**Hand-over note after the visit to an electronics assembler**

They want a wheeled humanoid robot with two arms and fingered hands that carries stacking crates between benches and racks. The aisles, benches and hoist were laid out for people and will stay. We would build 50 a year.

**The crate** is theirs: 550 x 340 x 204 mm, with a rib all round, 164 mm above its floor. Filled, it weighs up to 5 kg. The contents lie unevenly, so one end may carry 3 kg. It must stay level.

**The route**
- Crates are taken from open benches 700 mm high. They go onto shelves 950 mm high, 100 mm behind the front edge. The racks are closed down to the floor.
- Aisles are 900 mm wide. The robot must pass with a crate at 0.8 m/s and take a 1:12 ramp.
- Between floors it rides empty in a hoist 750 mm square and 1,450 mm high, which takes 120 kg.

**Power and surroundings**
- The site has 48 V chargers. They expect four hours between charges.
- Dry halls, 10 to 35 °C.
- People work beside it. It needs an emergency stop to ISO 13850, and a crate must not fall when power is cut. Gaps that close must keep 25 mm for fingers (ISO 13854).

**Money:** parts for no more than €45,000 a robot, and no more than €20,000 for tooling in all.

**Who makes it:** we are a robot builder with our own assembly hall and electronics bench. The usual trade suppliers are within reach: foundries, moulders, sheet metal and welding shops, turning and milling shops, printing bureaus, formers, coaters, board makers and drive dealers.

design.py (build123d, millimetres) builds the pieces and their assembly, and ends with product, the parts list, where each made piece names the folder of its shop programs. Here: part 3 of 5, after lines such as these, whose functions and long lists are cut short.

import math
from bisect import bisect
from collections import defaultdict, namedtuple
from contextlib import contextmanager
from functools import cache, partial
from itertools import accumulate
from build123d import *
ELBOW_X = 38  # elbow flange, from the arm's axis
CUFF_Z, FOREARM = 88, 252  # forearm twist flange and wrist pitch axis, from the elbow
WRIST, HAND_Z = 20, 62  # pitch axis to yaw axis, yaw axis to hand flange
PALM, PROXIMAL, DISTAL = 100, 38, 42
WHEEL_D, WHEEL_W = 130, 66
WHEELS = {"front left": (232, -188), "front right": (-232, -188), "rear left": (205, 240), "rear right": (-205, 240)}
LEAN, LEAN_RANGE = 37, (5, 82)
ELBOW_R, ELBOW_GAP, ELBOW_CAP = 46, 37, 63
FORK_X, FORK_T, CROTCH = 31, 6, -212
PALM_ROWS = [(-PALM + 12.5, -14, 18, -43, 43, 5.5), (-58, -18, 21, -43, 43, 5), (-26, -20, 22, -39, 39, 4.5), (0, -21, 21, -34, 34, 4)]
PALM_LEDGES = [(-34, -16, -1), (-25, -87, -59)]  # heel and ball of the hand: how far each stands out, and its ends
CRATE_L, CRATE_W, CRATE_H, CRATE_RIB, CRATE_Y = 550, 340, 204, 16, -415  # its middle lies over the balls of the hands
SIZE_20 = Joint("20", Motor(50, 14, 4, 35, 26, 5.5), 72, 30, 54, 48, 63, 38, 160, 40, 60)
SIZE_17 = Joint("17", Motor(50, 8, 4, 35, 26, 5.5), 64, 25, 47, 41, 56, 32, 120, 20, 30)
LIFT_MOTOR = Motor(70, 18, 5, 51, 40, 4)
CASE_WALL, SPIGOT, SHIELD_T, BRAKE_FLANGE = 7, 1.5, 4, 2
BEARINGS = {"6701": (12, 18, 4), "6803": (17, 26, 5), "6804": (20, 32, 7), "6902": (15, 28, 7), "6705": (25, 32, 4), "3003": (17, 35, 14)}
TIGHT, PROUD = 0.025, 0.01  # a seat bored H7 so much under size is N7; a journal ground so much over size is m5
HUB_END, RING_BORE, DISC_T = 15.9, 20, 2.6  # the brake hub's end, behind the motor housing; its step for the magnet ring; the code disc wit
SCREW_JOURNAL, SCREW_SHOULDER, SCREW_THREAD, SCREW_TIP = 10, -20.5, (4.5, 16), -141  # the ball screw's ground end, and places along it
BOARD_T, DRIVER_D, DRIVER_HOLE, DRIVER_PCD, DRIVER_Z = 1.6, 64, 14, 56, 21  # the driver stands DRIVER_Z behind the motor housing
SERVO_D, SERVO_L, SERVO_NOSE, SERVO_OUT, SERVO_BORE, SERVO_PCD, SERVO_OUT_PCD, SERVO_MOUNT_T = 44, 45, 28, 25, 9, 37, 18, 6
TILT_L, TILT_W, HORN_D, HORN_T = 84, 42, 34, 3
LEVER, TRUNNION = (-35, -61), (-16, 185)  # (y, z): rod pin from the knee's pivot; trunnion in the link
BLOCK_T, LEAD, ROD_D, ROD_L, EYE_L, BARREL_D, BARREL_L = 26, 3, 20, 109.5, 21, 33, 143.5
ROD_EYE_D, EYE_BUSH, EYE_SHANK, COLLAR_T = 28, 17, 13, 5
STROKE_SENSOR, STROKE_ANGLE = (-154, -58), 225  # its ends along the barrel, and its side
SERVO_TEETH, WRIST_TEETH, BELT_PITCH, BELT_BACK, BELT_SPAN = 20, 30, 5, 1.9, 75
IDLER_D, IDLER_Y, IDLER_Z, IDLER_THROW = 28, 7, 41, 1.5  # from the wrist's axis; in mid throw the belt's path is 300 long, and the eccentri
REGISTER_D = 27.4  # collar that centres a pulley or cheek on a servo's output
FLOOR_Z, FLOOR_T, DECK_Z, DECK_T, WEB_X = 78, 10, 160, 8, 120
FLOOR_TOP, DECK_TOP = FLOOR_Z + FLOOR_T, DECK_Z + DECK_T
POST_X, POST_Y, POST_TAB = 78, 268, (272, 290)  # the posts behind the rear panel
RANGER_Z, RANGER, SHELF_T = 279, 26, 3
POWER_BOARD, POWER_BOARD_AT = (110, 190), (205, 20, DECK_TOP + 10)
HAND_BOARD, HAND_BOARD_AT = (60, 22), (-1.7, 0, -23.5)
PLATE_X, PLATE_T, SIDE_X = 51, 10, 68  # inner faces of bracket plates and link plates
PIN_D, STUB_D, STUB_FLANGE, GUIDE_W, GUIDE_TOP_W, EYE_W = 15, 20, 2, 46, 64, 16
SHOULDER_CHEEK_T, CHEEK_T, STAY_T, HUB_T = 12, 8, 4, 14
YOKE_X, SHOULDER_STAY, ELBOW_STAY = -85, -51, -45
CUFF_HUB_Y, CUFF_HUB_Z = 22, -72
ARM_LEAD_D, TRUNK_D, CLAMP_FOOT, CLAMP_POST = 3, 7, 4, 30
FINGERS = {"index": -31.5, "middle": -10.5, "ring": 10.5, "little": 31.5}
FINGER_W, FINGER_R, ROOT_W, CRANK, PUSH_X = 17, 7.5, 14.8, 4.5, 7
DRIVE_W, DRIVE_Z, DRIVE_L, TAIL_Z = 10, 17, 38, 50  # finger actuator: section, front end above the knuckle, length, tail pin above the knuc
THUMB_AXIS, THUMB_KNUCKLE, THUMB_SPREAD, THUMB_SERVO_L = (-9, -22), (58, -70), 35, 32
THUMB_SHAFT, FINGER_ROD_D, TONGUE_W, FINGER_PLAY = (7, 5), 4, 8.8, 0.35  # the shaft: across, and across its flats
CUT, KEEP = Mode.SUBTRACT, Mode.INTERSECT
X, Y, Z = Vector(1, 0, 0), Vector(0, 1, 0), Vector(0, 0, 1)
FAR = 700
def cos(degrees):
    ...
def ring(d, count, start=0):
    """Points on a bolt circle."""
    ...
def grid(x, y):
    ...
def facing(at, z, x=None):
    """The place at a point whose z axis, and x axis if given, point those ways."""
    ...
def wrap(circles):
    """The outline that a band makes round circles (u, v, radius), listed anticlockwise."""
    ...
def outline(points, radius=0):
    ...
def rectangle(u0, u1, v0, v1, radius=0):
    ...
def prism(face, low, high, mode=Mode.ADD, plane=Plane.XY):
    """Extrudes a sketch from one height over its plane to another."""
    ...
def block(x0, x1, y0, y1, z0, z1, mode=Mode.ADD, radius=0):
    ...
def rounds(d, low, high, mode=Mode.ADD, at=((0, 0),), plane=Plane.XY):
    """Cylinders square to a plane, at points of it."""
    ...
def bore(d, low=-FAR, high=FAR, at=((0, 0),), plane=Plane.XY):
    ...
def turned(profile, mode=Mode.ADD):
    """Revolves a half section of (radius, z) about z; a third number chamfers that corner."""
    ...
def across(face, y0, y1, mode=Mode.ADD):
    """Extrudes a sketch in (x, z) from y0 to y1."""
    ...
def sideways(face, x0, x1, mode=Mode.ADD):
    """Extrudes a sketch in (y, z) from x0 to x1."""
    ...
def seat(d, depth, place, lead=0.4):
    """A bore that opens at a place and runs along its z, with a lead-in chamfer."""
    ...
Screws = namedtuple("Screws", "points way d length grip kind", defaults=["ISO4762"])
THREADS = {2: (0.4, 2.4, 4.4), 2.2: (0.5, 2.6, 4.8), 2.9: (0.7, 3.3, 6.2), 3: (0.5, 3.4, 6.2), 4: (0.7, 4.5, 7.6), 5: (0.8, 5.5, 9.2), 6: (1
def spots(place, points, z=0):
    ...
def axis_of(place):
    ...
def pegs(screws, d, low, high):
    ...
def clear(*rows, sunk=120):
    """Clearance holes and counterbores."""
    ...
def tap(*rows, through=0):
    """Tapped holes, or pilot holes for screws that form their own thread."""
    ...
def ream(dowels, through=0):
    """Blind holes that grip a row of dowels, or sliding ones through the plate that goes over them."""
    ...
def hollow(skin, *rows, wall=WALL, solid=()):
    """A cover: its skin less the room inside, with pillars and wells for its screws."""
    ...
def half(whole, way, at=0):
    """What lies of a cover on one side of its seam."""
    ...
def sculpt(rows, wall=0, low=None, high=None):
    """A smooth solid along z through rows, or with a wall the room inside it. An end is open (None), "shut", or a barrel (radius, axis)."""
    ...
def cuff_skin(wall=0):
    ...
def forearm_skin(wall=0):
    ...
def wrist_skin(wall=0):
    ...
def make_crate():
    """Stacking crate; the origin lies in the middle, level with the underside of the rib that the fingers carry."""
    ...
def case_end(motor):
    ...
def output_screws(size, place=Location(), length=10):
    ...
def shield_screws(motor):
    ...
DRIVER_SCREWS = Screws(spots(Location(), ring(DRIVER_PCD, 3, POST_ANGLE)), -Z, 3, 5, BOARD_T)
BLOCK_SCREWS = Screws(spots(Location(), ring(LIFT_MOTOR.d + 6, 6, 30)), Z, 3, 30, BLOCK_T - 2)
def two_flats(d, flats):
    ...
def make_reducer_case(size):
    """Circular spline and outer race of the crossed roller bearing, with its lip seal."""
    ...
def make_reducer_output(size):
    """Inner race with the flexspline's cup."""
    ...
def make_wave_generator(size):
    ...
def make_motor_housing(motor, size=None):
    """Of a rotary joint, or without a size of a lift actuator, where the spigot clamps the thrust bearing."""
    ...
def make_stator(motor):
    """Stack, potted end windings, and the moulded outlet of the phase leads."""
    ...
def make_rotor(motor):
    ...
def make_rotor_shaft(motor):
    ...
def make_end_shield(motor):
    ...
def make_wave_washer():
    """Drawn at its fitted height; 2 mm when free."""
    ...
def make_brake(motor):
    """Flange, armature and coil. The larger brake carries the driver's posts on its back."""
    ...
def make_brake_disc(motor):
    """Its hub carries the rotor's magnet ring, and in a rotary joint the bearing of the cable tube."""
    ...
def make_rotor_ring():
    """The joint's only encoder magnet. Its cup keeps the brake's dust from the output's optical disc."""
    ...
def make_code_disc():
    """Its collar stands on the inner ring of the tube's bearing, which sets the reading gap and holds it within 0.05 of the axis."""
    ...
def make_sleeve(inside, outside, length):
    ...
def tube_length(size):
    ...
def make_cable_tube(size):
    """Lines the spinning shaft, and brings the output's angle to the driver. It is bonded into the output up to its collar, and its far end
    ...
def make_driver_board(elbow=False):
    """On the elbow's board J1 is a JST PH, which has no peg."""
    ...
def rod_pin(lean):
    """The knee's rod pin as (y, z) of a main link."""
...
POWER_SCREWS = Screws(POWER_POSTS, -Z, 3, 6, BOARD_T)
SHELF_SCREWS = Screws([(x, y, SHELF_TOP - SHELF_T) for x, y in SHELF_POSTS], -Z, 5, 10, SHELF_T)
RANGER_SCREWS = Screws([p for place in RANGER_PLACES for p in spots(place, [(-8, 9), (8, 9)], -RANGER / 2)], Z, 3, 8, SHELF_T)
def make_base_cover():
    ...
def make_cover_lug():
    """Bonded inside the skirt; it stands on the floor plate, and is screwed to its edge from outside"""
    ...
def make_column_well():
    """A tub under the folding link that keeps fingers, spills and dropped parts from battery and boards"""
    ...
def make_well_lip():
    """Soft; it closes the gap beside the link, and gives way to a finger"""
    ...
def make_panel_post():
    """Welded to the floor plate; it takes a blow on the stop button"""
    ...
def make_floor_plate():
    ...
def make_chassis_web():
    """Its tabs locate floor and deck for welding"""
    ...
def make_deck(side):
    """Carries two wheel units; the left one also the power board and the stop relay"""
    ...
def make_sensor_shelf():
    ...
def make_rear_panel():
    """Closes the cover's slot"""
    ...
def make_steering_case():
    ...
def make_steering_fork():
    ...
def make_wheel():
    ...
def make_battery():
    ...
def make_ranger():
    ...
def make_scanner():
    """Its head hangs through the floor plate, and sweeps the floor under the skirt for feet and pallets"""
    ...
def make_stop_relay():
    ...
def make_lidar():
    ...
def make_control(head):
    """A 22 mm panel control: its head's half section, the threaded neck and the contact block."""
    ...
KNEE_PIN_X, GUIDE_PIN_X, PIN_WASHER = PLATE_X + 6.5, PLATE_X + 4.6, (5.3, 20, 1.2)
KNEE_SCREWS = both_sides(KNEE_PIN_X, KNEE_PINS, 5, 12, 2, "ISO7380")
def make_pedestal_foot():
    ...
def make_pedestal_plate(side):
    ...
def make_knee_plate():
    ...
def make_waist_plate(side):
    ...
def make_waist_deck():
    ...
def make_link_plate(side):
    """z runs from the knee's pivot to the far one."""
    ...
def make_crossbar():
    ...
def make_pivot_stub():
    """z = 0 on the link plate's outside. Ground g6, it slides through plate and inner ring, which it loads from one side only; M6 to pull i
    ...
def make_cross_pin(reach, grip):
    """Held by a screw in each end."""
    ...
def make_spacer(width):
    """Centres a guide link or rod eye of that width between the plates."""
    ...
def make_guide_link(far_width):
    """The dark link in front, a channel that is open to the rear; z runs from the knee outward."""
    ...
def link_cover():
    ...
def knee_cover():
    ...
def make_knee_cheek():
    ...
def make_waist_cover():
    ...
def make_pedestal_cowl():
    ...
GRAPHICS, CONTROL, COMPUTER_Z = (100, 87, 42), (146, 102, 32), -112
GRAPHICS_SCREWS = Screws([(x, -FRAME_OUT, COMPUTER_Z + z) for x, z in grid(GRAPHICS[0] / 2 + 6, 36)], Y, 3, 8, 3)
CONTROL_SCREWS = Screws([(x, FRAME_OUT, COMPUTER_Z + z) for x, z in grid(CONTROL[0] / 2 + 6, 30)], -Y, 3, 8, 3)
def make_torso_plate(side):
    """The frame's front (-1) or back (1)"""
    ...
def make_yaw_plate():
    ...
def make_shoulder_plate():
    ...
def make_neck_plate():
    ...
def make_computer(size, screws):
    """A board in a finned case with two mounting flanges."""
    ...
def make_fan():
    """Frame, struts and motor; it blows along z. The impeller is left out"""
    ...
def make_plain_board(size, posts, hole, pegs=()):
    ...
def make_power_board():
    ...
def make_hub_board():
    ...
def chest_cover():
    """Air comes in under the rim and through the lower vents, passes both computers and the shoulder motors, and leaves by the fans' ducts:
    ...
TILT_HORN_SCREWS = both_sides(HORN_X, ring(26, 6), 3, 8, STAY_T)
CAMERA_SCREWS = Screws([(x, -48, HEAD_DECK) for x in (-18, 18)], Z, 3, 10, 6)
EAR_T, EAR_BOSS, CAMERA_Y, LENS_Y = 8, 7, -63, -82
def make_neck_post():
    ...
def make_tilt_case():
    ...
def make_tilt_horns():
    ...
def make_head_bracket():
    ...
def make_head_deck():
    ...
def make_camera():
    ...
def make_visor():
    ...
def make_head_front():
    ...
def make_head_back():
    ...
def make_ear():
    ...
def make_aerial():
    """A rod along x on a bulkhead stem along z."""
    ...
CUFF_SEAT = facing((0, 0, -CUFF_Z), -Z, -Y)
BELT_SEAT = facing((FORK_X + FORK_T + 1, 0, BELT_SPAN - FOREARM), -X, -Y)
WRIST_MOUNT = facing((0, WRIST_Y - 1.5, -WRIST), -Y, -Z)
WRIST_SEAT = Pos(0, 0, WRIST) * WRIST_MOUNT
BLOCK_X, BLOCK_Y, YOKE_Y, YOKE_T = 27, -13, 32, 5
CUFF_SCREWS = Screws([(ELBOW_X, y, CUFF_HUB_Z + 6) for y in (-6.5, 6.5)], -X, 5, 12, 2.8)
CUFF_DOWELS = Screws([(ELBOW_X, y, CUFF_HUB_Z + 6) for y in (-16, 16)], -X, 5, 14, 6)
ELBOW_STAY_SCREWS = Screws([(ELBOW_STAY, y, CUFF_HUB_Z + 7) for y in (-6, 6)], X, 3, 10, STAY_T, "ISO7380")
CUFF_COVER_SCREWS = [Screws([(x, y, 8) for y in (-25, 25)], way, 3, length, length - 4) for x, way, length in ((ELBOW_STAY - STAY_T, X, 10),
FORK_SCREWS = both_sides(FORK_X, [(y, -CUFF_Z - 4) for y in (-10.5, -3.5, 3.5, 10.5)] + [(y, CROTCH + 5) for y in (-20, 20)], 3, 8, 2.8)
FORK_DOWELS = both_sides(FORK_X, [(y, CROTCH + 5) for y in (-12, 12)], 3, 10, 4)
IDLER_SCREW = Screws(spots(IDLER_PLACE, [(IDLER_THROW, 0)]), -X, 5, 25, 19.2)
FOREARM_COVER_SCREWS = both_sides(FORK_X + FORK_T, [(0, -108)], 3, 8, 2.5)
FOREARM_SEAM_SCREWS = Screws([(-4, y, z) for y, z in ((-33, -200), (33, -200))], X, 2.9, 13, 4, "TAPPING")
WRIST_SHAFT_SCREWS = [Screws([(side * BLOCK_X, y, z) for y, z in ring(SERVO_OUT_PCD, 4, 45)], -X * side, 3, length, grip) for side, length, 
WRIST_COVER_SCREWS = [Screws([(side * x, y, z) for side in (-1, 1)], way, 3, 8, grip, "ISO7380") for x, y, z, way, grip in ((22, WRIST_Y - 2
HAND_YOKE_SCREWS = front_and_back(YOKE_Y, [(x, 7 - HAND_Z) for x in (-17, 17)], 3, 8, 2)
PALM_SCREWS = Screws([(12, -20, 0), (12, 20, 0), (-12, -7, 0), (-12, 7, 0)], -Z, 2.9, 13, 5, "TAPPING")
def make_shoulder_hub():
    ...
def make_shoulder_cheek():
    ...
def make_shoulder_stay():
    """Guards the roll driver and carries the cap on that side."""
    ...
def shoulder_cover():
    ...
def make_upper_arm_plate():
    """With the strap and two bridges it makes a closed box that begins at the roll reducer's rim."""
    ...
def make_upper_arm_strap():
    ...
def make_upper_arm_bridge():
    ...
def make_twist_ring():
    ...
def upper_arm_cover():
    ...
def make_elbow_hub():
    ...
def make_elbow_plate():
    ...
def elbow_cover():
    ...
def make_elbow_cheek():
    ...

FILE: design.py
def make_elbow_stay():
    with BuildPart() as stay:
        rounds(65, ELBOW_STAY - STAY_T, ELBOW_STAY, plane=Plane.YZ)
        block(ELBOW_STAY - STAY_T, ELBOW_STAY, -12, 12, CUFF_HUB_Z + 1, 0)
        bore(40, plane=Plane.YZ)
        clear(ELBOW_STAY_SCREWS, sunk=0)
        tap(CUFF_COVER_SCREWS[0], through=STAY_T)
    return stay.part


def make_cuff_hub():
    with BuildPart() as hub:
        prism(outline([(ELBOW_STAY, -13), (ELBOW_X, -CUFF_HUB_Y), (ELBOW_X, CUFF_HUB_Y), (ELBOW_STAY, 13)]), CUFF_HUB_Z, CUFF_HUB_Z + 12)
        rounds(SERVO_OUT + 2, -CUFF_Z, CUFF_HUB_Z)
        bore(SERVO_BORE)
        clear(horn_screws(CUFF_SEAT, 25))
        tap(CUFF_SCREWS, ELBOW_STAY_SCREWS)
        ream(CUFF_DOWELS)
    return hub.part


@cache
def cuff_cover():
    with BuildPart() as cover:
        hollow(cuff_skin, *CUFF_COVER_SCREWS)
        bore(2 * ELBOW_R + 4, -ELBOW_GAP - 1, ELBOW_GAP + 1, plane=Plane((0, 0, 0), Z, X))
    return cover.part


def make_forearm_ring():
    with BuildPart() as mount:
        prism(wrap([(x, y, 8) for x, y in grid(FORK_X - 8, 14)]), -CUFF_Z - 1 - SERVO_MOUNT_T, -CUFF_Z - 1)
        servo_seat(CUFF_SEAT)
        tap(*FORK_SCREWS)
    return mount.part


def make_fork_plate(side):
    """The outer plate (1) carries the wrist pitch servo; the inner one (-1) lets the cable out."""
    _, outside, width = BEARINGS["6705"]
    with BuildPart() as plate:
        sideways(wrap([(0, -FOREARM, 23), (20, CROTCH + 6, 8), (12, -CUFF_Z - 2.5, 3), (-12, -CUFF_Z - 2.5, 3), (-20, CROTCH + 6, 8)]), side * FORK_X, side * (FORK_X + FORK_T))
        seat(outside - TIGHT, width, facing((side * FORK_X, 0, -FOREARM), X * side))
        bore(outside - 2.5, at=[(0, -FOREARM)], plane=Plane.YZ)
        if side > 0:
            servo_seat(BELT_SEAT)
            tap(IDLER_SCREW, through=FORK_T)
        else:
            sideways(wrap([(0, -190, 11), (0, -172, 11)]), -FAR, FAR, CUT)
        clear(*FORK_SCREWS)
        ream(FORK_DOWELS[side < 0], FORK_T)
        tap(*FOREARM_COVER_SCREWS, through=FORK_T)
    return plate.part


def make_fork_bridge():
    with BuildPart() as bridge:
        block(-FORK_X, FORK_X, -27, 27, CROTCH, CROTCH + 10)
        for y in (-16, 0, 16):  # vents
            prism(wrap([(-15, y, 3.5), (15, y, 3.5)]), -FAR, FAR, CUT)
        tap(*FORK_SCREWS)
        for row in FORK_DOWELS:
            ream(row)
    return bridge.part


@cache
def forearm_cover():
    with BuildPart() as cover:
        hollow(forearm_skin, *FOREARM_COVER_SCREWS, FOREARM_SEAM_SCREWS)
        across(rectangle(-FORK_X - FORK_T - 0.3, FORK_X + FORK_T + 0.3, -FAR, CROTCH + 4, 14), -FAR, FAR, CUT)
    return cover.part


def pulley_radius(teeth):
    """Over the teeth, GT3 5MGT."""
    return teeth * BELT_PITCH / (2 * math.pi) - 0.57


def make_pulley(teeth):
    r = pulley_radius(teeth)
    with BuildPart() as pulley:
        turned([(SERVO_OUT / 2 + 0.02, -2.5, 0.3), (REGISTER_D / 2, -2.5), (REGISTER_D / 2, 0), (SERVO_OUT / 2 + 0.02, 0)])
        turned([(SERVO_BORE / 2, 0), (r + 2, 0), (r + 2, 1), (r, 1), (r, 17), (r + 2, 17), (r + 2, 18), (12, 18), (12, 4.8), (SERVO_BORE / 2, 4.8)])
        bore(3.1, 1, 17, ring(2 * r - 0.8, teeth))
        bore(3.4, at=ring(SERVO_OUT_PCD, 4, 45))
    return pulley.part


def make_belt():
    def face(over):
        return wrap([(0, 0, pulley_radius(WRIST_TEETH) + over), (BELT_SPAN, 0, pulley_radius(SERVO_TEETH) + over), (IDLER_Z, IDLER_Y, over - IDLER_D / 2 - BELT_BACK - 0.02)])

    with BuildPart() as belt:
        prism(face(BELT_BACK), 1.5, 16.5)
        prism(face(0.02), 0, FAR, CUT)
    return belt.part


def make_idler_hub():
    """It is turned by its hexagon until the belt has 250 N, which keeps both strands taut up to 11.9 N m at the wrist, and clamped by the screw that runs through it off centre."""
    with BuildPart() as hub:
        turned([(0, 0), (10, 0), (10, 1.8), (7.5, 1.8), (7.5, 16.2), (0, 16.2)])
        prism(outline(ring(16 / cos(30), 6)), 16.2, IDLER_SCREW.grip)
        bore(5.2, at=[(IDLER_THROW, 0)])
    return hub.part


def make_idler_roller():
    with BuildPart() as roller:
        turned([(7.55, 2), (IDLER_D / 2, 2, 0.4), (IDLER_D / 2, 18, 0.4), (13, 18), (13, 16), (7.55, 16)])
    return roller.part


def make_wrist_shaft():
    """z = 0 on the wrist block, whose one bore centres both shafts; the collar bears on the inner ring."""
    length, collar = FORK_X + FORK_T + 1 - BLOCK_X, FORK_X - BLOCK_X
    journal = (BEARINGS["6705"][0] + PROUD) / 2
    with BuildPart() as shaft:
        turned([(SERVO_BORE / 2, -5), (5.99, -5, 0.4), (5.99, 0), (13.5, 0), (13.5, collar), (journal, collar), (journal, length, 0.4), (SERVO_BORE / 2, length)])
        bore(3.4, at=ring(SERVO_OUT_PCD, 4, 45))
    return shaft.part


def make_wrist_block():
    wall_y = WRIST_MOUNT.position.Y - 1 - SERVO_MOUNT_T
    with BuildPart() as wrist:
        across(wrap([(0, -WRIST, 25), (BLOCK_X - 3, -14, 3), (BLOCK_X - 3, 11, 3), (16, 18, 3), (-16, 18, 3), (3 - BLOCK_X, 11, 3), (3 - BLOCK_X, -14, 3)]), BLOCK_Y, wall_y + SERVO_MOUNT_T)
        block(-FAR, FAR, wall_y, FAR, 14, FAR, CUT)
        bore(SERVO_D + 0.6, -wall_y, FAR, [(0, -WRIST)], Plane.XZ)
        across(rectangle(-17.5, 17.5, -WRIST, 12, 5.5), -FAR, wall_y, CUT)
        bore(12, plane=Plane.YZ)
        servo_seat(WRIST_MOUNT)
        tap(*WRIST_SHAFT_SCREWS, *WRIST_COVER_SCREWS)
    return wrist.part


@cache
def wrist_cover():
    with BuildPart() as cover:
        hollow(wrist_skin, *WRIST_COVER_SCREWS, wall=2)
        bore(28, BLOCK_X, FAR, plane=Plane.YZ)
        bore(28, -FAR, -BLOCK_X, plane=Plane.YZ)
        bore(REGISTER_D + 1.6, -FAR, 0, [(0, -WRIST)], Plane.XZ)
        block(-19, 19, -26, -6, -FAR, -WRIST - 12, CUT, 3)  # the hand's cable swings here
    return cover.part


def make_hand_cheek(side):
    """The driven cheek (1) is centred on the servo's output, whose crossed roller bearing carries the hand; the idle one (-1) is a guard, and touches nothing of the wrist."""
    rim = WRIST_SEAT.position.Y - 2
    with BuildPart() as cheek:
        across(wrap([(0, 0, 24), (-22, 4 - HAND_Z, 4), (22, 4 - HAND_Z, 4)]), *sorted((side * YOKE_Y, side * (YOKE_Y + YOKE_T))))
        if side > 0:
            rounds(REGISTER_D, rim, YOKE_Y, plane=Plane((0, 0, 0), z_dir=Y))
            seat(SERVO_OUT + 0.02, 2, facing((0, rim, 0), Y))
        clear(*HAND_YOKE_SCREWS, horn_screws(WRIST_SEAT, 10))
    return cheek.part


def make_hand_flange():
    with BuildPart() as flange:
        block(-25, 25, -YOKE_Y, YOKE_Y, -HAND_Z, HUB_T - HAND_Z, radius=3)
        prism(wrap([(4, -12, 5.5), (4, 12, 5.5)]), -FAR, 0, CUT)
        clear(PALM_SCREWS._replace(points=[(x, y, -HAND_Z) for x, y, _ in PALM_SCREWS.points]))
        tap(*HAND_YOKE_SCREWS)
    return flange.part


# ================================================================ Hand: origin on the flange, palm to -x, left thumb to -y. A finger's origin is its knuckle
BACK_X = 10  # seam between the black palm and its white back
LEDGE_Y = FINGERS["index"] - FINGER_W / 2
HAND_BOARD_PLACE = facing(HAND_BOARD_AT, X, Y)
HAND_BOARD_POSTS = [(-11, 6), (11, 6)]
HAND_BOARD_SCREWS = Screws(spots(HAND_BOARD_PLACE, HAND_BOARD_POSTS), -X, 2.2, 6.5, BOARD_T, "TAPPING")
HAND_BACK_SCREWS = Screws([(BACK_X, y, -74) for y in (-21, 21)], -X, 2.2, 9.5, 4, "TAPPING")
THUMB_PLACE = Rot(0, 0, -90) * Pos(THUMB_KNUCKLE[0], -THUMB_AXIS[0], THUMB_KNUCKLE[1]) * Rot(0, -THUMB_SPREAD, 0)  # from the swing axis; swung in, it faces the index finger
ANCHOR, ROD_WAY = (-CRANK, CRANK), FINGER_ROD_D / 2 + FINGER_PLAY


def knuckle_lugs(y0, y1, fingers):
    """Lugs for the knuckle pin and for the pin that anchors the links, drawn about the knuckle."""
    with BuildPart() as lugs:
        across(wrap([(0, 0, FINGER_R), (6.5, 12, 2), (-8, 12, 2)]), y0, y1)
        for y in fingers:
            block(-FAR, FAR, y - ROOT_W / 2 - FINGER_PLAY, y + ROOT_W / 2 + FINGER_PLAY, -FAR, FAR, CUT)
        bore(3.1, plane=Plane.XZ)
        bore(2.1, at=[ANCHOR], plane=Plane.XZ)
    return lugs.part


def palm_ledge(x, low, high):
    """One lies on each side of the thumb's swing, level with the index finger's flank: a crate's rib rests on the palm, not on the fingers' hinges."""
    with BuildPart() as ledge:
        prism(outline([(x, LEDGE_Y), (2, LEDGE_Y), (2, -8), (-10, -8), (x, LEDGE_Y + 9)], 3), low, high)
        fillet(ledge.edges().filter_by(Plane.XY), 2)
    return ledge.part

def make_palm(side):
    ax, ay = THUMB_AXIS
    front, bay = DRIVE_Z - 1 - PALM, DRIVE_W / 2 + FINGER_PLAY
    with BuildPart() as palm:
        add(sculpt(PALM_ROWS))
        add([palm_ledge(*ledge) for ledge in PALM_LEDGES])
        block(BACK_X, FAR, -FAR, FAR, -FAR, -10, CUT)
        sideways(outline([(-36.8, -56), (36.8, -56), (36.8, -44), (31, -11.5), (-31, -11.5), (-36.8, -44)]), HAND_BOARD_AT[0] - 2, FAR, CUT)
        block(-8, 0, -33, 33, -56, -THUMB_SERVO_L - 3, CUT)  # the leads run under the actuators
        block(2, BACK_X, -38, 38, -57, TAIL_Z + 6 - PALM)  # the walls between the actuators tie their tail pin to the knuckles
        add(pegs(HAND_BOARD_SCREWS, 5, 0, 2.5))
        add(Pos(0, 0, -PALM) * knuckle_lugs(-42, 42, FINGERS.values()))
        for y in FINGERS.values():
            block(-8, FAR, y - bay, y + bay, front, TAIL_Z + 8 - PALM, CUT)
            block(PUSH_X - ROD_WAY - 0.3, FAR, y - ROD_WAY - 0.3, y + ROD_WAY + 0.3, -PALM, front, CUT)
        block(ax - 6.2, ax + 6.2, ay - 6.2, ay + 6.2, -THUMB_SERVO_L, 0, CUT)
        bore(9, -THUMB_SERVO_L - 4, 0, [THUMB_AXIS])
        prism(wrap([(ax, ay, 7.5), (ax - 40, ay, 7.5), (ax, ay - 40, 7.5)]), -THUMB_SERVO_L - 20, -THUMB_SERVO_L - 1.5, CUT)  # the thumb's arm swings here
        bore(11, -14, 0, [(4, 0)])
        block(ax, 8, ay - 3.5, ay + 3.5, -14, -3, CUT)  # for the servo's lead
        block(ax, 0, ay - 6.2, ay + 6.2, -THUMB_SERVO_L, -11.5, CUT)
        bore(3.1, at=[(PUSH_X, TAIL_Z - PALM)], plane=Plane.XZ)
        bore(2.4, -FAR, 3, [(end * (PALM_ROWS[0][4] + 0.6), z) for end in (1, -1) for z in range(-80, -57, 4)], Plane.YZ)  # grip ribs on its edges
        tap(PALM_SCREWS, HAND_BOARD_SCREWS, HAND_BACK_SCREWS)
        if side < 0:
            mirror(about=Plane.XZ, mode=Mode.REPLACE)
    return palm.part


def make_hand_back():
    with BuildPart() as back:
        add(sculpt(PALM_ROWS))
        add(sculpt(PALM_ROWS, 1.8, "shut").cut(*pegs(HAND_BACK_SCREWS, 8, -30, 1)), mode=CUT)
        block(BACK_X, FAR, -FAR, FAR, -FAR, -10.3, KEEP)
        for y in FINGERS.values():  # the rods swing in these notches
            block(0, PUSH_X + 5.2, y - ROD_WAY - 0.6, y + ROD_WAY + 0.6, -PALM, DRIVE_Z - PALM, CUT)
        clear(HAND_BACK_SCREWS)
    return back.part


def make_hand_board():
    return make_plain_board(HAND_BOARD, HAND_BOARD_POSTS, 2.4)


def make_thumb_base(side):
    """Its origin lies on the swing axis."""
    bay = DRIVE_W / 2 + FINGER_PLAY
    with BuildPart() as body:
        block(-8, 16.5, -10.5, 10.5, 12.5, DRIVE_Z + DRIVE_L + 3)
        fillet(body.edges().filter_by(lambda e: e.center().Z > 13), 4)
        add(knuckle_lugs(-10, 10, [0]))
        block(PUSH_X - bay, PUSH_X + bay + 2.2, -bay, bay, 0, DRIVE_Z + DRIVE_L + 0.7, CUT)
        bore(3.1, at=[(PUSH_X, TAIL_Z)], plane=Plane.XZ)
        block(-FAR, PUSH_X, -3, 3, 0, DRIVE_Z + 7, CUT)
    with BuildPart() as base:
        for arm in ([(0, 0, 6.5), (0, -29, 6.5)], [(0, -28.5, 5.5), (12, -28.5, 5.5)]):
            prism(wrap(arm), -THUMB_SERVO_L - 10, -THUMB_SERVO_L - 2)
        add(THUMB_PLACE * body.part)
        prism(two_flats(*(size + 0.1 for size in THUMB_SHAFT)), -FAR, 0, CUT)
        if side < 0:
            mirror(about=Plane.XZ, mode=Mode.REPLACE)
    return base.part


def make_thumb_servo():
    with BuildPart() as case:
        block(-6, 6, -6, 6, -THUMB_SERVO_L, 0, radius=1)
        bore(THUMB_SHAFT[0] + 0.1, -FAR, 8.1 - THUMB_SERVO_L)
    return case.part


def make_thumb_shaft():
    with BuildPart() as shaft:
        rounds(THUMB_SHAFT[0], -THUMB_SERVO_L - 2, 8 - THUMB_SERVO_L)
        prism(two_flats(*THUMB_SHAFT), -THUMB_SERVO_L - 10, -THUMB_SERVO_L - 2)
    return shaft.part


def make_finger_drive():
    """Its origin lies on the tail pin. Pinned at both ends, it takes no side load."""
    with BuildPart() as case:
        block(-DRIVE_W / 2, DRIVE_W / 2, -DRIVE_W / 2, DRIVE_W / 2, DRIVE_Z - TAIL_Z, DRIVE_Z + DRIVE_L - TAIL_Z, radius=1)
        bore(FINGER_ROD_D + 0.1, -FAR, -11)
        bore(3.06, plane=Plane.XZ)
    return case.part


def make_finger_rod():
    """Its origin lies in its eye."""
    with BuildPart() as rod:
        rounds(FINGER_ROD_D, 0, 32)
        rounds(6, -2.1, 2.1, plane=Plane.XZ)
        bore(3.06, plane=Plane.XZ)
    return rod.part


def make_proximal_phalanx():
    with BuildPart() as phalanx:
        across(wrap([(0, 0, FINGER_R), (0, -PROXIMAL, FINGER_R)]), -FINGER_W / 2, FINGER_W / 2)
        fillet([e for f in phalanx.faces().filter_by(Axis.Y) for e in f.edges()], 2)
        across(wrap([(0, 0, 6), (PUSH_X, PUSH_X, 4.5)]), -ROOT_W / 2, ROOT_W / 2)
        for side in (1, -1):
            across(rectangle(-FAR, FAR, -9, FAR), *sorted((side * ROOT_W / 2, side * FAR)), CUT)
        block(-FAR, 1.3 - CRANK, -FAR, FAR, -CRANK - 1.4, FAR, CUT)  # passes the anchor pin
        block(-FAR, FAR, -ROD_WAY, ROD_WAY, -10, FAR, CUT)
        block(-6, 6, -1.1, 1.1, -PROXIMAL, 0, CUT)  # tunnel for the link
        block(-FAR, FAR, -TONGUE_W / 2 - FINGER_PLAY, TONGUE_W / 2 + FINGER_PLAY, -FAR, 9.6 - PROXIMAL, CUT)
        bore(3.3, plane=Plane.XZ)
        bore(3.1, at=[(0, -PROXIMAL), (PUSH_X, PUSH_X)], plane=Plane.XZ)
    return phalanx.part


def make_distal_phalanx():
    """Its origin lies on the middle joint."""
    with BuildPart() as phalanx:
        across(wrap([(0, 0, FINGER_R), (-2, 5.5 - DISTAL, 5.5)]), -FINGER_W / 2, FINGER_W / 2)
        fillet([e for f in phalanx.faces().filter_by(Axis.Y) for e in f.edges()], 3)
        for side in (1, -1):
            across(rectangle(-FAR, FAR, -8, FAR), *sorted((side * TONGUE_W / 2, side * FAR)), CUT)
        rounds(5.2, -4.5, 4.5, at=[(CRANK, CRANK)], plane=Plane.XZ)
        block(-FAR, FAR, -1.1, 1.1, -2, FAR, CUT)  # slot for the link
        bore(3.3, plane=Plane.XZ)
        bore(2.1, at=[(CRANK, CRANK)], plane=Plane.XZ)
    return phalanx.part


def make_finger_pad():
    with BuildPart() as pad:
        sideways(rectangle(-5, 5, 6 - DISTAL, -12, 3), -FINGER_R - 1, -FINGER_R)
    return pad.part


FINGER_LINK = math.hypot(2 * CRANK, PROXIMAL)


def make_finger_link():
    with BuildPart() as link:
        block(0, FINGER_LINK, -1, 1, -0.75, 0.75)
        rounds(4.6, -0.75, 0.75, at=[(0, 0), (FINGER_LINK, 0)])
        bore(2.1, at=[(0, 0), (FINGER_LINK, 0)])
    return link.part


# ================================================================ List of pieces
MAKERS, PIECES = {}, {}
ALUMINIUM, STEEL, SHAFT_STEEL, STAINLESS = "aluminium 6061-T6", "mild steel S235", "alloy steel 42CrMo4", "stainless steel 303"
WHITE, BLACK, GREY, ANODISED = "#f0f1f2 paint", "#161616 paint", "#3c3c3e paint", "black anodised"


def made(name, material, finish, maker, *sizes):
    MAKERS[name] = cache(partial(maker, *sizes))
    PIECES[name] = {"folder": name.lower().replace(" ", "_"), "material": material, "finish": finish}


def bought(name, sold_as, maker, *sizes, **data):
    MAKERS[name] = cache(partial(maker, *sizes))
    PIECES[name] = {"bought": sold_as, **data}
    return name


def threads(d, points, way, depth, male=False, pitch=None):
    return [{"male": male, "d": d, "pitch": pitch or THREADS[d][0], "from": tuple(Vector(p)), "to": tuple(Vector(p) + way * depth)} for p in points]


for name, *maker in [
    ("Link cover A", lambda: half(link_cover(), X)), ("Link cover B", lambda: half(link_cover(), -X)), ("Knee cheek", make_knee_cheek), ("Knee cap", lambda: half(knee_cover(), Y)), ("Waist cover", make_waist_cover),
    ("Chest shell", lambda: half(chest_cover(), -Y, -6)), ("Back shell", lambda: half(chest_cover(), Y, 6)), ("Head front", make_head_front), ("Head back", make_head_back),
    ("Shoulder cover A", lambda: half(shoulder_cover(), Y)), ("Shoulder cover B", lambda: half(shoulder_cover(), -Y)),
    ("Upper arm cover A", lambda: half(upper_arm_cover(), X, 3)), ("Upper arm cover B", lambda: half(upper_arm_cover(), -X, -3)),
    ("Elbow cover rear", lambda: half(elbow_cover(), Y, 3)), ("Elbow cover front", lambda: half(elbow_cover(), -Y, -3)),
    ("Cuff cover A", lambda: half(cuff_cover(), X)), ("Cuff cover B", lambda: half(cuff_cover(), -X)),
    ("Forearm cover outer", lambda: half(forearm_cover(), X, -4)), ("Forearm cover inner", lambda: half(forearm_cover(), -X, 4)),
    ("Wrist cover A", lambda: half(wrist_cover(), Y)), ("Wrist cover B", lambda: half(wrist_cover(), -Y)), ("Hand back", make_hand_back),
]:
    made(name, "PA12", WHITE, *maker)
for name, *maker in [
    ("Ear", make_ear), ("Palm left", make_palm, 1), ("Palm right", make_palm, -1), ("Thumb base left", make_thumb_base, 1), ("Thumb base right", make_thumb_base, -1),
    ("Proximal phalanx", make_proximal_phalanx), ("Distal phalanx", make_distal_phalanx), ("Cover lug", make_cover_lug),
]:
    made(name, "PA12", "black plastic", *maker)
for name, *maker in [
    ("Pedestal foot", make_pedestal_foot), ("Pedestal plate left", make_pedestal_plate, 1), ("Pedestal plate right", make_pedestal_plate, -1), ("Knee plate", make_knee_plate),
    ("Waist plate left", make_waist_plate, 1), ("Waist plate right", make_waist_plate, -1), ("Waist deck", make_waist_deck), ("Link plate A", make_link_plate, 1), ("Link plate B", make_link_plate, -1),
    ("Crossbar", make_crossbar), ("Lower guide link", make_guide_link, GUIDE_W), ("Upper guide link", make_guide_link, GUIDE_TOP_W), ("Trunnion block", make_trunnion_block), ("Barrel", make_barrel),
    ("Guide spacer", make_spacer, GUIDE_W), ("Waist spacer", make_spacer, GUIDE_TOP_W), ("Eye spacer", make_spacer, EYE_W),
    ("Torso front plate", make_torso_plate, -1), ("Torso back plate", make_torso_plate, 1), ("Yaw plate", make_yaw_plate), ("Shoulder plate", make_shoulder_plate), ("Neck plate", make_neck_plate),
    ("Neck post", make_neck_post), ("Head bracket", make_head_bracket), ("Head deck", make_head_deck),
    ("Shoulder hub", make_shoulder_hub), ("Shoulder cheek", make_shoulder_cheek), ("Shoulder stay", make_shoulder_stay), ("Upper arm plate", make_upper_arm_plate), ("Upper arm strap", make_upper_arm_strap),
    ("Upper arm bridge", make_upper_arm_bridge), ("Twist ring", make_twist_ring), ("Elbow hub", make_elbow_hub), ("Elbow plate", make_elbow_plate), ("Elbow cheek", make_elbow_cheek), ("Elbow stay", make_elbow_stay),
    ("Cuff hub", make_cuff_hub), ("Forearm ring", make_forearm_ring), ("Fork plate outer", make_fork_plate, 1), ("Fork plate inner", make_fork_plate, -1), ("Fork bridge", make_fork_bridge),
    ("Wrist block", make_wrist_block), ("Wrist shaft", make_wrist_shaft), ("End shield", make_end_shield, SIZE_20.motor), ("Lift end shield", make_end_shield, LIFT_MOTOR), ("Lift motor housing", make_motor_housing, LIFT_MOTOR),
]:
    made(name, ALUMINIUM, ANODISED, *maker)
for name, *maker in [("Hand cheek driven", make_hand_cheek, 1), ("Hand cheek idle", make_hand_cheek, -1), ("Hand flange", make_hand_flange)]:
    made(name, ALUMINIUM, WHITE, *maker)
for name, *maker in [("Floor plate", make_floor_plate), ("Chassis web", make_chassis_web), ("Deck left", make_deck, 1), ("Deck right", make_deck, -1), ("Sensor shelf", make_sensor_shelf), ("Rear panel", make_rear_panel), ("Panel post", make_panel_post)]:
    made(name, STEEL, GREY, *maker)
for name, *maker in [("Driver board", make_driver_board), ("Elbow driver board", make_driver_board, True), ("Lift driver board", make_driver_board), ("Power board", make_power_board), ("Hub board", make_hub_board), ("Hand board", make_hand_board)]:
    made(name, "FR4", "green", *maker)
for name, *maker in [("Pivot stub", make_pivot_stub), ("Knee pin", make_cross_pin, KNEE_PIN_X, KNEE_SCREWS[0].grip), ("Guide pin", make_cross_pin, GUIDE_PIN_X, PIN_WASHER[2]), ("Rod eye", make_rod_eye), ("Thrust collar", make_thrust_collar), ("Lift rotor shaft", make_rotor_shaft, LIFT_MOTOR)]:
    made(name, SHAFT_STEEL, "blackened steel", *maker)
made("Base cover", "ABS", GREY, make_base_cover)
made("Pedestal cowl", "PA12", GREY, make_pedestal_cowl)
made("Column well", "PA12", GREY, make_column_well)
made("Well lip", "rubber EPDM", "#3c3c3e rubber", make_well_lip)
made("Visor", "PA12", BLACK, make_visor)
made("Push rod", STAINLESS, "stainless steel", make_push_rod)
made("Knuckle pin", STAINLESS, "stainless steel", make_pin, 3, 84)
made("Anchor pin", STAINLESS, "stainless steel", make_pin, 2, 84)
made("Finger link", "stainless steel 304", "stainless steel", make_finger_link)

for size, torque, grams in ((SIZE_20, 0.42, (400, 190, 60, 115, 49)), (SIZE_17, 0.25, (290, 130, 40, 85, 33))):
    reducer = f"strain wave reducer, flat high-torque unit {size.name} with crossed roller bearing and lip seals, {size.ratio} to 1"
    motor = f"frameless torque motor 50 x {size.motor.stack}, bore 26, {torque} N m, 48 V, with leads"
    made(f"Motor housing {size.name}", ALUMINIUM, ANODISED, make_motor_housing, size.motor, size)
    made(f"Rotor shaft {size.name}", SHAFT_STEEL, "blackened steel", make_rotor_shaft, size.motor)
    made(f"Cable tube {size.name}", ALUMINIUM, "aluminium", make_cable_tube, size)
    bought(f"Circular spline {size.name}", reducer, make_reducer_case, size, material="alloy steel", finish="grey steel", grams=grams[0])
    bought(f"Flexspline {size.name}", reducer, make_reducer_output, size, material="alloy steel", finish="bright steel", grams=grams[1], threads=threads(4, output_screws(size).points, Z, 8))
    bought(f"Wave generator {size.name}", reducer, make_wave_generator, size, material="bearing steel", finish="bright steel", grams=grams[2])
    bought(f"Stator {size.name}", motor, make_stator, size.motor, material="laminated silicon steel", finish="copper", grams=grams[3])
    bought(f"Rotor {size.name}", motor, make_rotor, size.motor, material="steel ring with neodymium magnets", finish="nickel", grams=grams[4])

LIFT_UNIT, SCREW_UNIT = "frameless torque motor 70 x 18, bore 40, 1.25 N m, 48 V, with leads", "ball screw 12 x 3 with threaded nut, one end with a ground journal 10 and M8 x 1, hexagon socket 5 in the other"
SERVO_UNIT = "hollow servo actuator 44, 48 V, CAN, strain wave 100 to 1, 5 N m, crossed roller output 20 N m, absolute encoder, spring-applied brake 10 N m"
TILT_UNIT, THUMB_UNIT = "servo actuator 42 x 84, 20 W, 48 V, CAN, 300 to 1, 5 N m", "micro servo 12 x 12, 8 V, 1 N m, with potentiometer"
FINGER_UNIT = "micro linear actuator 10 x 10, 8 V, 140 N, stroke 14, eyes at both ends, with potentiometer"
WHEEL_UNIT = "steer-and-drive unit, 48 V, CAN: steering actuator, 130 mm hub motor 100 W with spring-applied brake 2.5 N m"
IDLER_UNIT = f"eccentric belt tensioner, needle roller {IDLER_D} x 16, throw 1.5"
BRAKE_UNIT, LIFT_BRAKE_UNIT = (f"flat spring-applied brake {torque} N m, 24 V, {d} x 10, long hub finish-bored to order" for torque, d in ((0.5, 46), (1.5, 64)))
BEARING_UNITS = {"6701": "thin ball bearing 6701-ZZ, 12 x 18 x 4", "6803": "thin ball bearing 6803-2RZ C3, 17 x 26 x 5", "6705": "thin ball bearing 6705-2RS, 25 x 32 x 4", "3003": "double-row angular ball bearing 3003-2RS, 17 x 35 x 14"}
for name, sold_as, material, finish, grams, *maker in [
    ("Lift stator", LIFT_UNIT, "laminated silicon steel", "copper", 290, make_stator, LIFT_MOTOR),
    ("Lift rotor", LIFT_UNIT, "steel ring with neodymium magnets", "nickel", 115, make_rotor, LIFT_MOTOR),
    ("Ball screw", SCREW_UNIT, "bearing steel", "bright steel", 125, make_ball_screw),
    ("Ball nut", SCREW_UNIT, "bearing steel", "bright steel", 80, make_ball_nut),
    ("Eye bush", "wrapped PTFE bush 15 x 17 x 15", "bronze", "bronze", 6, make_sleeve, PIN_D + 0.04, EYE_BUSH, 15),
    ("Rod magnet", "ring magnet 25 x 20 x 3", "bonded neodymium", "dark grey", 3, make_sleeve, ROD_D + 0.04, 25, 3),
    ("Stroke sensor", "absolute magnetic position sensor for cylinders, range 80, repeats to 0.05, 3.3 V analogue, with leads", "PA6", "black plastic", 12, make_stroke_sensor),
    ("Pin washer", "wide washer 5.3 x 20 x 1.2", "mild steel", "zinc steel", 2.7, make_sleeve, *PIN_WASHER),
    ("Rod bush", "sintered bronze bush 20 x 26 x 15", "sintered bronze", "bronze", 22, make_sleeve, ROD_D + 0.04, 26, 15),
    ("Trunnion bush", "wrapped PTFE bush 10 x 12 x 10", "bronze", "bronze", 3, make_sleeve, 10.04, 12, 10),
    ("Brake", BRAKE_UNIT, "mild steel", "zinc steel", 115, make_brake, SIZE_20.motor),
    ("Brake disc", BRAKE_UNIT, "steel hub with linings", "black", 14, make_brake_disc, SIZE_20.motor),
    ("Lift brake", LIFT_BRAKE_UNIT, "mild steel", "zinc steel", 225, make_brake, LIFT_MOTOR),
    ("Lift brake disc", LIFT_BRAKE_UNIT, "steel hub with linings", "black", 22, make_brake_disc, LIFT_MOTOR),
    ("Wave washer", "wave spring washer 25.6 x 21.4 x 0.3, 40 N", "spring steel", "blackened steel", 0.4, make_wave_washer),
    ("Rotor encoder ring", "encoder magnet ring 32 x 27 on a steel hub, bore 20, 10 pole pairs as the motor", "bonded neodymium", "dark grey", 12, make_rotor_ring),
    ("Output encoder ring", "reflective optical code disc 26 with absolute track, on a hub, bore 12", "aluminium", "aluminium", 2.3, make_code_disc),
    ("Servo case", SERVO_UNIT, "aluminium", ANODISED, 205, make_servo_case),
    ("Servo output", SERVO_UNIT, "alloy steel", "bright steel", 55, make_servo_output),
    ("Tilt servo case", TILT_UNIT, "aluminium", ANODISED, 290, make_tilt_case),
    ("Tilt servo horns", TILT_UNIT, "aluminium", ANODISED, 50, make_tilt_horns),
    ("Thumb servo case", THUMB_UNIT, "aluminium", ANODISED, 16, make_thumb_servo),
    ("Thumb servo shaft", THUMB_UNIT, "alloy steel", "bright steel", 2, make_thumb_shaft),
    ("Finger actuator case", FINGER_UNIT, "aluminium", "aluminium", 15, make_finger_drive),
    ("Finger actuator rod", FINGER_UNIT, "stainless steel", "bright steel", 2, make_finger_rod),
    ("Finger pad", "self-adhesive rubber grip pad 24 x 10 x 1", "rubber", "black rubber", 0.3, make_finger_pad),
    ("Cable liner", "nylon cable bush 8 x 9 x 22", "PA6", "white plastic", 0.3, make_sleeve, SERVO_BORE - 1, SERVO_BORE - 0.06, 22),
    ("Servo pulley", f"timing pulley GT3 5MGT, {SERVO_TEETH} teeth, 15 wide, flange mount with 25 H7 register", "aluminium", "aluminium", 17, make_pulley, SERVO_TEETH),
    ("Wrist pulley", f"timing pulley GT3 5MGT, {WRIST_TEETH} teeth, 15 wide, flange mount with 25 H7 register", "aluminium", "aluminium", 62, make_pulley, WRIST_TEETH),
    ("Wrist belt", "timing belt GT3 5MGT, 15 wide, 300 long", "rubber", "black rubber", 18, make_belt),
    ("Idler hub", IDLER_UNIT, "bearing steel", "bright steel", 26, make_idler_hub),
    ("Idler roller", IDLER_UNIT, "bearing steel", "bright steel", 46, make_idler_roller),
    ("Steering actuator", WHEEL_UNIT, "aluminium", "aluminium", 1900, make_steering_case),
    ("Steering fork", WHEEL_UNIT, "aluminium", ANODISED, 900, make_steering_fork),
    ("Wheel", WHEEL_UNIT, "polyurethane on steel", "black rubber", 2400, make_wheel),
    ("Battery", "lithium battery pack 48 V 30 Ah with management, protection, thermistors, fuse and precharge", "steel case", "black paint", 11500, make_battery),
    ("Range sensor", "laser range sensor 12 V, CAN", "ABS", "#202022 plastic", 20, make_ranger),
    ("Floor scanner", "2D laser scanner, 360 degrees, 12 V 3 W, CAN", "ABS", "#202022 plastic", 150, make_scanner),
    ("Stop relay", "two-channel safety relay with radio stop receiver, 12 V 2 W, CAN, outputs open within 15 ms", "ABS", "yellow plastic", 140, make_stop_relay),
    ("Lidar", "hemispherical 3D lidar 12 V 8 W, Ethernet", "aluminium", ANODISED, 240, make_lidar),
    ("Stop button", "emergency stop button 22 mm, 2 NC, short body, with leads", "PA6", "red plastic", 45, make_control, [(14.5, 0), (14.5, 11), (10, 11), (10, 20), (20, 20, 2), (20, 34, 5), (0, 34)]),
    ("Power button", "latching push button 22 mm, with leads", "stainless steel", "stainless steel", 35, make_control, [(13, 0), (13, 3, 1), (9, 3), (9, 2), (0, 2)]),
    ("Release button", "momentary push button 22 mm with a raised guard, 1 NO, 60 V DC 3 A, with leads", "PA6", "yellow plastic", 30, make_control, [(13, 0), (13, 8, 1), (10, 8), (10, 3), (0, 3)]),
    ("Charge socket", "panel socket 22 mm, 2 poles, 60 V 15 A, with leads", "brass", "nickel", 40, make_control, [(13, 0), (13, 3), (10, 3), (10, 11), (8, 11), (8, 2), (0, 2)]),
    ("Panel nut", "panel nut M22 x 1.5", "brass", "nickel", 8, make_nut, 22, 27, 4),
    ("Graphics computer", "GPU module with carrier, Wi-Fi and fan cooler, 12 V 40 W", "aluminium", ANODISED, 620, make_computer, GRAPHICS, GRAPHICS_SCREWS),
    ("Control computer", "3.5 inch industrial computer with CAN and fan cooler, 12 V 25 W", "aluminium", "aluminium", 680, make_computer, CONTROL, CONTROL_SCREWS),
    ("Stereo camera", "stereo camera, 120 mm base, GMSL2, powered over its coax socket", "aluminium", "#2c2c30 paint", 165, make_camera),
    ("Aerial", "Wi-Fi rod aerial, M8 bulkhead with SMA socket", "ABS", "black plastic", 24, make_aerial),
    ("Aerial nut", "panel nut M8 x 0.75", "brass", "nickel", 1.4, make_nut, 8, 11, 3),
    ("Driver post", "male-female hexagon standoff M3 x 15 + 10", "brass", "brass", 3.4, make_standoff, 3, 15, 10),
    ("Board post", "male-female hexagon standoff M3 x 10 + 5", "brass", "brass", 2, make_standoff, 3, 10, 5),
    ("Shelf post", "male-female hexagon standoff M5 x 95 + 7", "mild steel", "zinc steel", 40, make_standoff, 5, SHELF_TOP - SHELF_T - DECK_TOP, 7),
    ("Clamp post", f"male-female hexagon standoff M3 x {CLAMP_POST} + 5", "mild steel", "zinc steel", 6, make_standoff, 3, CLAMP_POST, 5),
    (f"Cable clamp {ARM_LEAD_D}", f"nylon loop clamp for {ARM_LEAD_D} mm cable, hole 3.4", "PA6", "black plastic", 0.5, make_cable_clamp, ARM_LEAD_D),
    (f"Cable clamp {TRUNK_D}", f"nylon loop clamp for {TRUNK_D} mm cable, hole 3.4", "PA6", "black plastic", 0.7, make_cable_clamp, TRUNK_D),
    ("Fan", "axial fan 60 x 60 x 25, 12 V 3 W, 52 m3/h, 85 Pa, with leads", "PBT-GF30", "black plastic", 60, make_fan),
    ("Tie mount", "self-adhesive cable tie mount 10 x 10", "PA6", "black plastic", 0.17, make_tie_mount),
    ("Crate", f"stacking crate {CRATE_L} x {CRATE_W} x {CRATE_H}", "PP", "#14508c plastic", 1650, make_crate),
]:
    bought(name, sold_as, *maker, material=material, finish=finish, grams=grams)
PIECES["Crate"]["prop"] = PIECES["Wave washer"]["flexible"] = True

ORIGIN = [(0, 0, 0)]
for name, listed in {
    "Ball screw": threads(8, [(0, 0, SCREW_THREAD[0])], Z, SCREW_THREAD[1] - SCREW_THREAD[0], True, 1),
    "Ball nut": threads(20, ORIGIN, -Z, 9, True, 1),
    "Rod eye": threads(10, [(0, 0, EYE_L + 3)], Z, EYE_SHANK - 3, True, 1.5),
    "Push rod": threads(10, [(0, 0, -ROD_L)], Z, 13.5, pitch=1.5) + threads(20, ORIGIN, -Z, 11, pitch=1),
    "Lift brake": threads(3, DRIVER_SCREWS.points, Z, 11),
    "Servo case": threads(3, servo_screws(Location()).points, Z, 7),
    "Servo output": threads(3, horn_screws(Location(), 0).points, Z, 7),
    "Tilt servo case": threads(3, spots(Location(), grid(TILT_L / 2 - 5, 12), -TILT_W / 2), Z, 7),
    "Tilt servo horns": [t for row in TILT_HORN_SCREWS for t in threads(3, row.points, row.way, HORN_T + 2)],
    "Steering actuator": threads(8, spots(Location(), grid(41, 41), DECK_Z), -Z, 10),
    "Range sensor": threads(3, spots(Location(), [(-8, 9), (8, 9)], -RANGER / 2), Z, 7),
    "Lidar": threads(3, spots(Location(), ring(51, 4, 45)), Z, 8),
    "Stereo camera": threads(3, CAMERA_SCREWS.points, Z, 6),
    "Aerial": threads(8, ORIGIN, -Z, EAR_BOSS + 7, True, 0.75),
    "Aerial nut": threads(8, ORIGIN, Z, 3, pitch=0.75),
    "Panel nut": threads(22, ORIGIN, Z, 4, pitch=1.5),
    **{control: threads(22, ORIGIN, -Z, 13, True, 1.5) for control in ("Stop button", "Power button", "Release button", "Charge socket")},
    "Driver post": threads(3, ORIGIN, -Z, 10, True) + threads(3, [(0, 0, 15)], -Z, 7.5),
    "Board post": threads(3, ORIGIN, -Z, 5, True) + threads(3, [(0, 0, 10)], -Z, 7.5),
    "Clamp post": threads(3, ORIGIN, -Z, 5, True) + threads(3, [(0, 0, CLAMP_POST)], -Z, 7.5),
    "Shelf post": threads(5, ORIGIN, -Z, 7, True) + threads(5, [(0, 0, 95)], -Z, 12.5),
}.items():
    PIECES[name]["threads"] = listed


def piece(name):
    """The solid of a piece, in its own coordinates."""
    return MAKERS[name]()


# ================================================================ Assembly
PLACES, BODIES = defaultdict(list), defaultdict(list, base=[])
JOINS, JOINTS, DRIVES, COUPLES, LOOPS, TOOLS, HARNESSES, ORDER = [], [], [], [], [], [], [], [[]]
SIDES = {1: "left", -1: "right"}
FLIP = Rot(0, 180, 0)


class Frame:
    """Coordinates that move with a body. Pieces are put on it, and joints lead from it to the next body."""

    def __init__(self, body, place=Location()):
        self.body, self.place = body, place

    def __mul__(self, place):
        return Frame(self.body, self.place * place)

    def at(self, *point):
        return [round(v, 4) for v in (self.place * Pos(*point)).position]

    def way(self, direction):
        return [round(v, 12) for v in (self.place * Pos(Vector(direction).normalized())).position - self.place.position]

    def set(self, name, place=Location()):
        PLACES[name].append(self.place * place)
        BODIES[self.body].append(copy := f"{name}-{len(PLACES[name])}")
        return copy

    def fit(self, copies, way, travel=60, **more):
        ORDER[-1].append({"put": copies, **({"from": self.way(way), "travel": travel} if ORDER[-1] and way else {}), **more})

    def put(self, name, way=Z, place=Location(), travel=60, **joins):
        """Places a copy as the next step; glue=other and the like name its joins."""
        self.fit([copy := self.set(name, place)], way, travel)
        JOINS.extend([copy, other, how] for how, other in joins.items())
        return copy

    def put_all(self, name, way, places, travel=30):
        self.fit(copies := [self.set(name, place) for place in places], way, travel)
        return copies

    def screw(self, *rows):
        """Cap screws are class 12.9; all machine screws go in with medium threadlocker."""
        for row in rows:
            size = f"{'M' * (row.kind != 'TAPPING')}{row.d}x{row.length}"
            name = {"ISO4762": "Cap screw ", "ISO7380": "Button screw ", "TAPPING": "Tapping screw "}[row.kind] + size
            bought(name, f"{row.kind} {size}", make_screw, row.kind, row.d, row.length)
            self.put_all(name, -row.way, [facing(Vector(p) - row.way * row.grip, -row.way) for p in row.points], 70)

    def dowel(self, d, length, middle, way, **joins):
        name = bought(f"Dowel {d}x{length}", f"ISO2338 {d}x{length}", make_pin, d, length)
        return self.put(name, way, facing(Vector(middle) - way * length / 2, way), length + 10, **joins)

    def dowels(self, row, into):
        for point in row.points:
            self.dowel(row.d, row.length, Vector(point) + row.way * (row.length / 2 - row.grip), -row.way, press=into)

    def bearing(self, size, place, inner_body, into, how="press"):
        """Puts a bearing in against its z; gives the inner ring."""
        rings = [frame.set(bought(f"Bearing {size} {part}", BEARING_UNITS.get(size, f"BEARING {size}"), make_bearing_ring, size, part == "outer", material="bearing steel", finish="bright steel"), place)
                 for frame, part in ((self, "outer"), (Frame(inner_body, self.place), "inner"))]
        self.fit(rings, axis_of(place))
        if into:
            JOINS.append([rings[0], into, how])
        return rings[1]

    def joint(self, name, body, axis, pose=0, limits=None, kind="hinge", **more):
        """A joint at the origin; gives the next body's frame, moved to its pose."""
        JOINTS.append({"name": name, "type": kind, "on": self.body, "moves": body, "at": self.at(0, 0, 0), "axis": self.way(axis), **({"range": [round(v - pose, 2) for v in sorted(limits)]} if limits else {}), **more})
        return Frame(body, self.place * (Pos(axis * pose) if kind == "slide" else Location((0, 0, 0), tuple(axis), pose)))


@contextmanager
def group(name):
    """Steps that are done aside, on the bench."""
    ORDER.append([])
    yield ["@" + name]
    steps = ORDER.pop()
    ORDER[-1].append({"group": name, "steps": steps})


def drive(joint, by, rated, peak, speed, brake=False):
    DRIVES.append({"joint": joint, "by": by, "rated": rated, "peak": peak, "speed": speed, "brake": brake})

def back_end(name, motor, case, spin, stator, shaft):
    """Rear bearing, shield, brake and rotor encoder; gives the brake, its hub and the driver's place."""
    lift, end = motor is LIFT_MOTOR, case_end(motor)
    JOINS.append([case.bearing("6803", Pos(0, 0, end - 3), spin.body, None), shaft, "press"])
    case.put("Wave washer", Z, Pos(0, 0, end + 2))
    case.put("Lift end shield" if lift else "End shield", Z, Pos(0, 0, end))
    brake = "Lift brake" if lift else "Brake"
    case.fit(parts := [case.set(brake, Pos(0, 0, end + SHIELD_T)), spin.set(brake + " disc", Pos(0, 0, end + SHIELD_T))], Z)
    JOINS.append([parts[1], shaft, "glue"])
    if lift:
        case.screw(shield_screws(motor))
    board = case * Pos(0, 0, end + DRIVER_Z + 9 * lift)
    board.put_all("Driver post", Z, [Pos(p - Z * 15) * Rot(0, 0, 120 * k) for k, p in enumerate(DRIVER_SCREWS.points)])
    spin.put("Rotor encoder ring", Z, Pos(0, 0, end + HUB_END - 1.5 + 9 * lift), glue=parts[1])
    return *parts, board


def close_motor(name, motor, case, board, stator, brake):
    driver = board.put("Lift driver board" if motor is LIFT_MOTOR else "Elbow driver board" if name.endswith("elbow") else "Driver board")
    board.screw(DRIVER_SCREWS)
    wire_motor(name, motor, case, board, driver, stator, brake)
    return driver


Module = namedtuple("Module", "group driver board out")


def rotary_joint(name, size, fixed, out, speed, sense):
    """Builds a joint module; sense is 1 if the joint turns the output about its z, seen from the housing."""
    motor, case = size.motor, fixed * Pos(0, 0, size.length)
    spin = case.joint(name + " rotor", name + " rotor", Z)
    with group(name + " module") as module:
        housing = case.put(f"Motor housing {size.name}")
        inner = case.bearing("6803", Pos(0, 0, 0.5), spin.body, housing, "glue")  # only the inner ring is tight, and takes 4 to 10 um of the 11 to 25 that C3 has
        stator = case.put(f"Stator {size.name}", glue=housing)
        with group(name + " rotor") as bonded:
            shaft = spin.put(f"Rotor shaft {size.name}", press=inner)
            rotor = spin.put(f"Rotor {size.name}", glue=shaft)
        case.fit(bonded, Z)
        brake, hub, board = back_end(name, motor, case, spin, stator, shaft)
        reducer = [fixed.set(f"Circular spline {size.name}"), out.set(f"Flexspline {size.name}"), spin.set(f"Wave generator {size.name}", Pos(0, 0, -size.length))]
        case.fit(reducer, -Z)
        JOINS.append([reducer[2], shaft, "glue"])
        tube = out.put(f"Cable tube {size.name}", -Z, Pos(0, 0, -2), 100, glue=reducer[1])
        JOINS.append([spin.bearing("6701", Pos(0, 0, case_end(motor) + HUB_END - BEARINGS["6701"][2]), out.body, hub, "glue"), tube, "glue"])
        out.put("Output encoder ring", Z, Pos(0, 0, tube_length(size) - 2 - DISC_T), glue=tube)
        driver = close_motor(name, motor, case, board, stator, brake)
    COUPLES.append({"follows": name + " rotor", "drive": name, "ratio": -size.ratio * sense, "between": [reducer[2], reducer[1]], "unit": True})
    drive(name, [stator, rotor], size.rated, size.peak, speed, True)
    return Module(module, driver, board, out)


def lift_actuator(name, link):
    """Builds the actuator that lies in a main link."""
    (py, pz), (ty, tz) = rod_pin(LEAN), TRUNNION
    swing = [math.degrees(math.atan2(ty - y, tz - z)) for y, z in map(rod_pin, range(LEAN_RANGE[0], LEAN_RANGE[1] + 1))]
    case = (link * Pos(0, ty, tz)).joint(name + " trunnion", name + " actuator", -X, math.degrees(math.atan2(ty - py, tz - pz)), (min(swing) - 0.1, max(swing) + 0.1))
    case *= Pos(0, 0, BLOCK_T / 2) * Rot(0, 0, 180 * (name == "upper lift"))
    spin = case.joint(name + " rotor", name + " rotor", Z)
    eye = (case * Pos(0, 0, -BLOCK_T / 2)).joint(name + " rod", name + " rod", -Z, actuator_length(LEAN), list(map(actuator_length, LEAN_RANGE)), "slide")
    rod = eye * Pos(0, 0, EYE_L + ROD_L)
    with group(name + " actuator") as module:
        trunnion = case.put("Trunnion block")
        for side in SIDES:
            case.put("Trunnion bush", X * side, facing((side * (SIDE_X - 0.5), 0, -BLOCK_T / 2), -X * side), press=trunnion)
        inner = case.bearing("3003", Pos(0, 0, -15.5), spin.body, trunnion)
        housing = case.put("Lift motor housing")
        case.screw(BLOCK_SCREWS)
        stator = case.put("Lift stator", glue=housing)
        with group(name + " rotor") as bonded:
            shaft = spin.put("Lift rotor shaft", press=inner)
            rotor = spin.put("Lift rotor", glue=shaft)
        case.fit(bonded, Z)
        with group(name + " screw") as spindle:
            case.fit(pair := [rod.set("Ball nut"), spin.set("Ball screw")], -Z)
            spin.put("Thrust collar", Z, Pos(0, 0, SCREW_SHOULDER), glue=pair[1])
        case.fit(spindle, -Z)
        JOINS.append([pair[1], shaft, "glue"])
        push = rod.put("Push rod", -Z, travel=110, glue=pair[0])  # the threads that carry the screw's torque are bonded
        rod.put("Rod magnet", -Z, Pos(0, 0, -19), 110, glue=push)
        with group(name + " barrel") as guide:
            tube = case.put("Barrel", Z, Pos(0, 0, 8 - BLOCK_T), press=trunnion)
            case.put("Rod bush", -Z, Pos(0, 0, 8 - BLOCK_T - BARREL_L), press=tube)
        case.fit(guide, -Z, 220)
        with group(name + " eye") as bushed:
            eye.put("Eye bush", X, facing((-7.5, 0, 0), X), press=eye.put("Rod eye", glue=push))
        eye.fit(bushed, -Z)
        sensor = (case * Rot(0, 0, STROKE_ANGLE)).put("Stroke sensor", X, glue=tube)
        brake, _, board = back_end(name, LIFT_MOTOR, case, spin, stator, shaft)
        driver = close_motor(name, LIFT_MOTOR, case, board, stator, brake)
        wire_stroke_sensor(name, case * Rot(0, 0, STROKE_ANGLE), sensor, housing, driver)
    COUPLES.append({"follows": name + " rotor", "drive": name + " rod", "ratio": 360 / LEAD, "between": pair[::-1], "unit": True})
    drive(name, [stator, rotor], 150, 250 if name == "lower lift" else 200, 30, True)  # 2,350 N on the 70 mm lever when folded; upright the lever is 34 mm and the load a tenth
    return Module(module, driver, board, case)


def servo(case, out, way):
    """Its brake holds a loaded wrist without power."""
    case.fit(pair := [case.set("Servo case"), out.set("Servo output")], way)
    case.screw(servo_screws(Location()))
    return pair


def build_base(base):
    on = {}
    with group("base") as chassis:
        on["floor"] = base.put("Floor plate")
        for side, hand in SIDES.items():
            web = base.put("Chassis web", Z, Pos(side * (WEB_X + DECK_T / 2), 0, 0), weld=on["floor"])  # MIG fillets, stitched
            on[hand] = base.put(f"Deck {hand}", weld=web)
            base.put("Panel post", Z, Pos(side * POST_X, 0, 0), weld=on["floor"])
        for corner, (x, y) in WHEELS.items():
            unit = base * Pos(x, y, 0)
            fork = unit.joint(corner + " steering", corner + " fork", Z, 0, (-90, 90))
            wheel = (fork * Pos(0, 0, WHEEL_D / 2)).joint(corner + " wheel", corner + " wheel", X)
            base.fit(parts := [unit.set("Steering actuator"), fork.set("Steering fork"), wheel.set("Wheel")], -Z, 180)
            drive(corner + " steering", parts[:2], 10, 25, 180)
            drive(corner + " wheel", parts[1:], 5, 14, 880, True)
        base.screw(STEER_SCREWS)
        base.put_all("Board post", Z, [Pos(p - Z * 10) for p in POWER_POSTS])
        base.put("Power board", Z, Pos(POWER_BOARD_AT))
        base.screw(POWER_SCREWS)
        base.put("Stop relay")
        base.put("Floor scanner")
        base.screw(STOP_RELAY_SCREWS, SCANNER_SCREWS)
        base.put_all("Shelf post", Z, [Pos(x, y, DECK_TOP) for x, y in SHELF_POSTS + WELL_POSTS])
        with group("sensor shelf") as shelf:
            base.put("Sensor shelf")
            base.put_all("Range sensor", Z, RANGER_PLACES)
            base.screw(RANGER_SCREWS)
        base.fit(shelf, Z)
        base.screw(SHELF_SCREWS)
        base.put("Battery", travel=200)
        base.screw(BATTERY_SCREWS)
        wire_base(base)
    base.fit(chassis, Z)
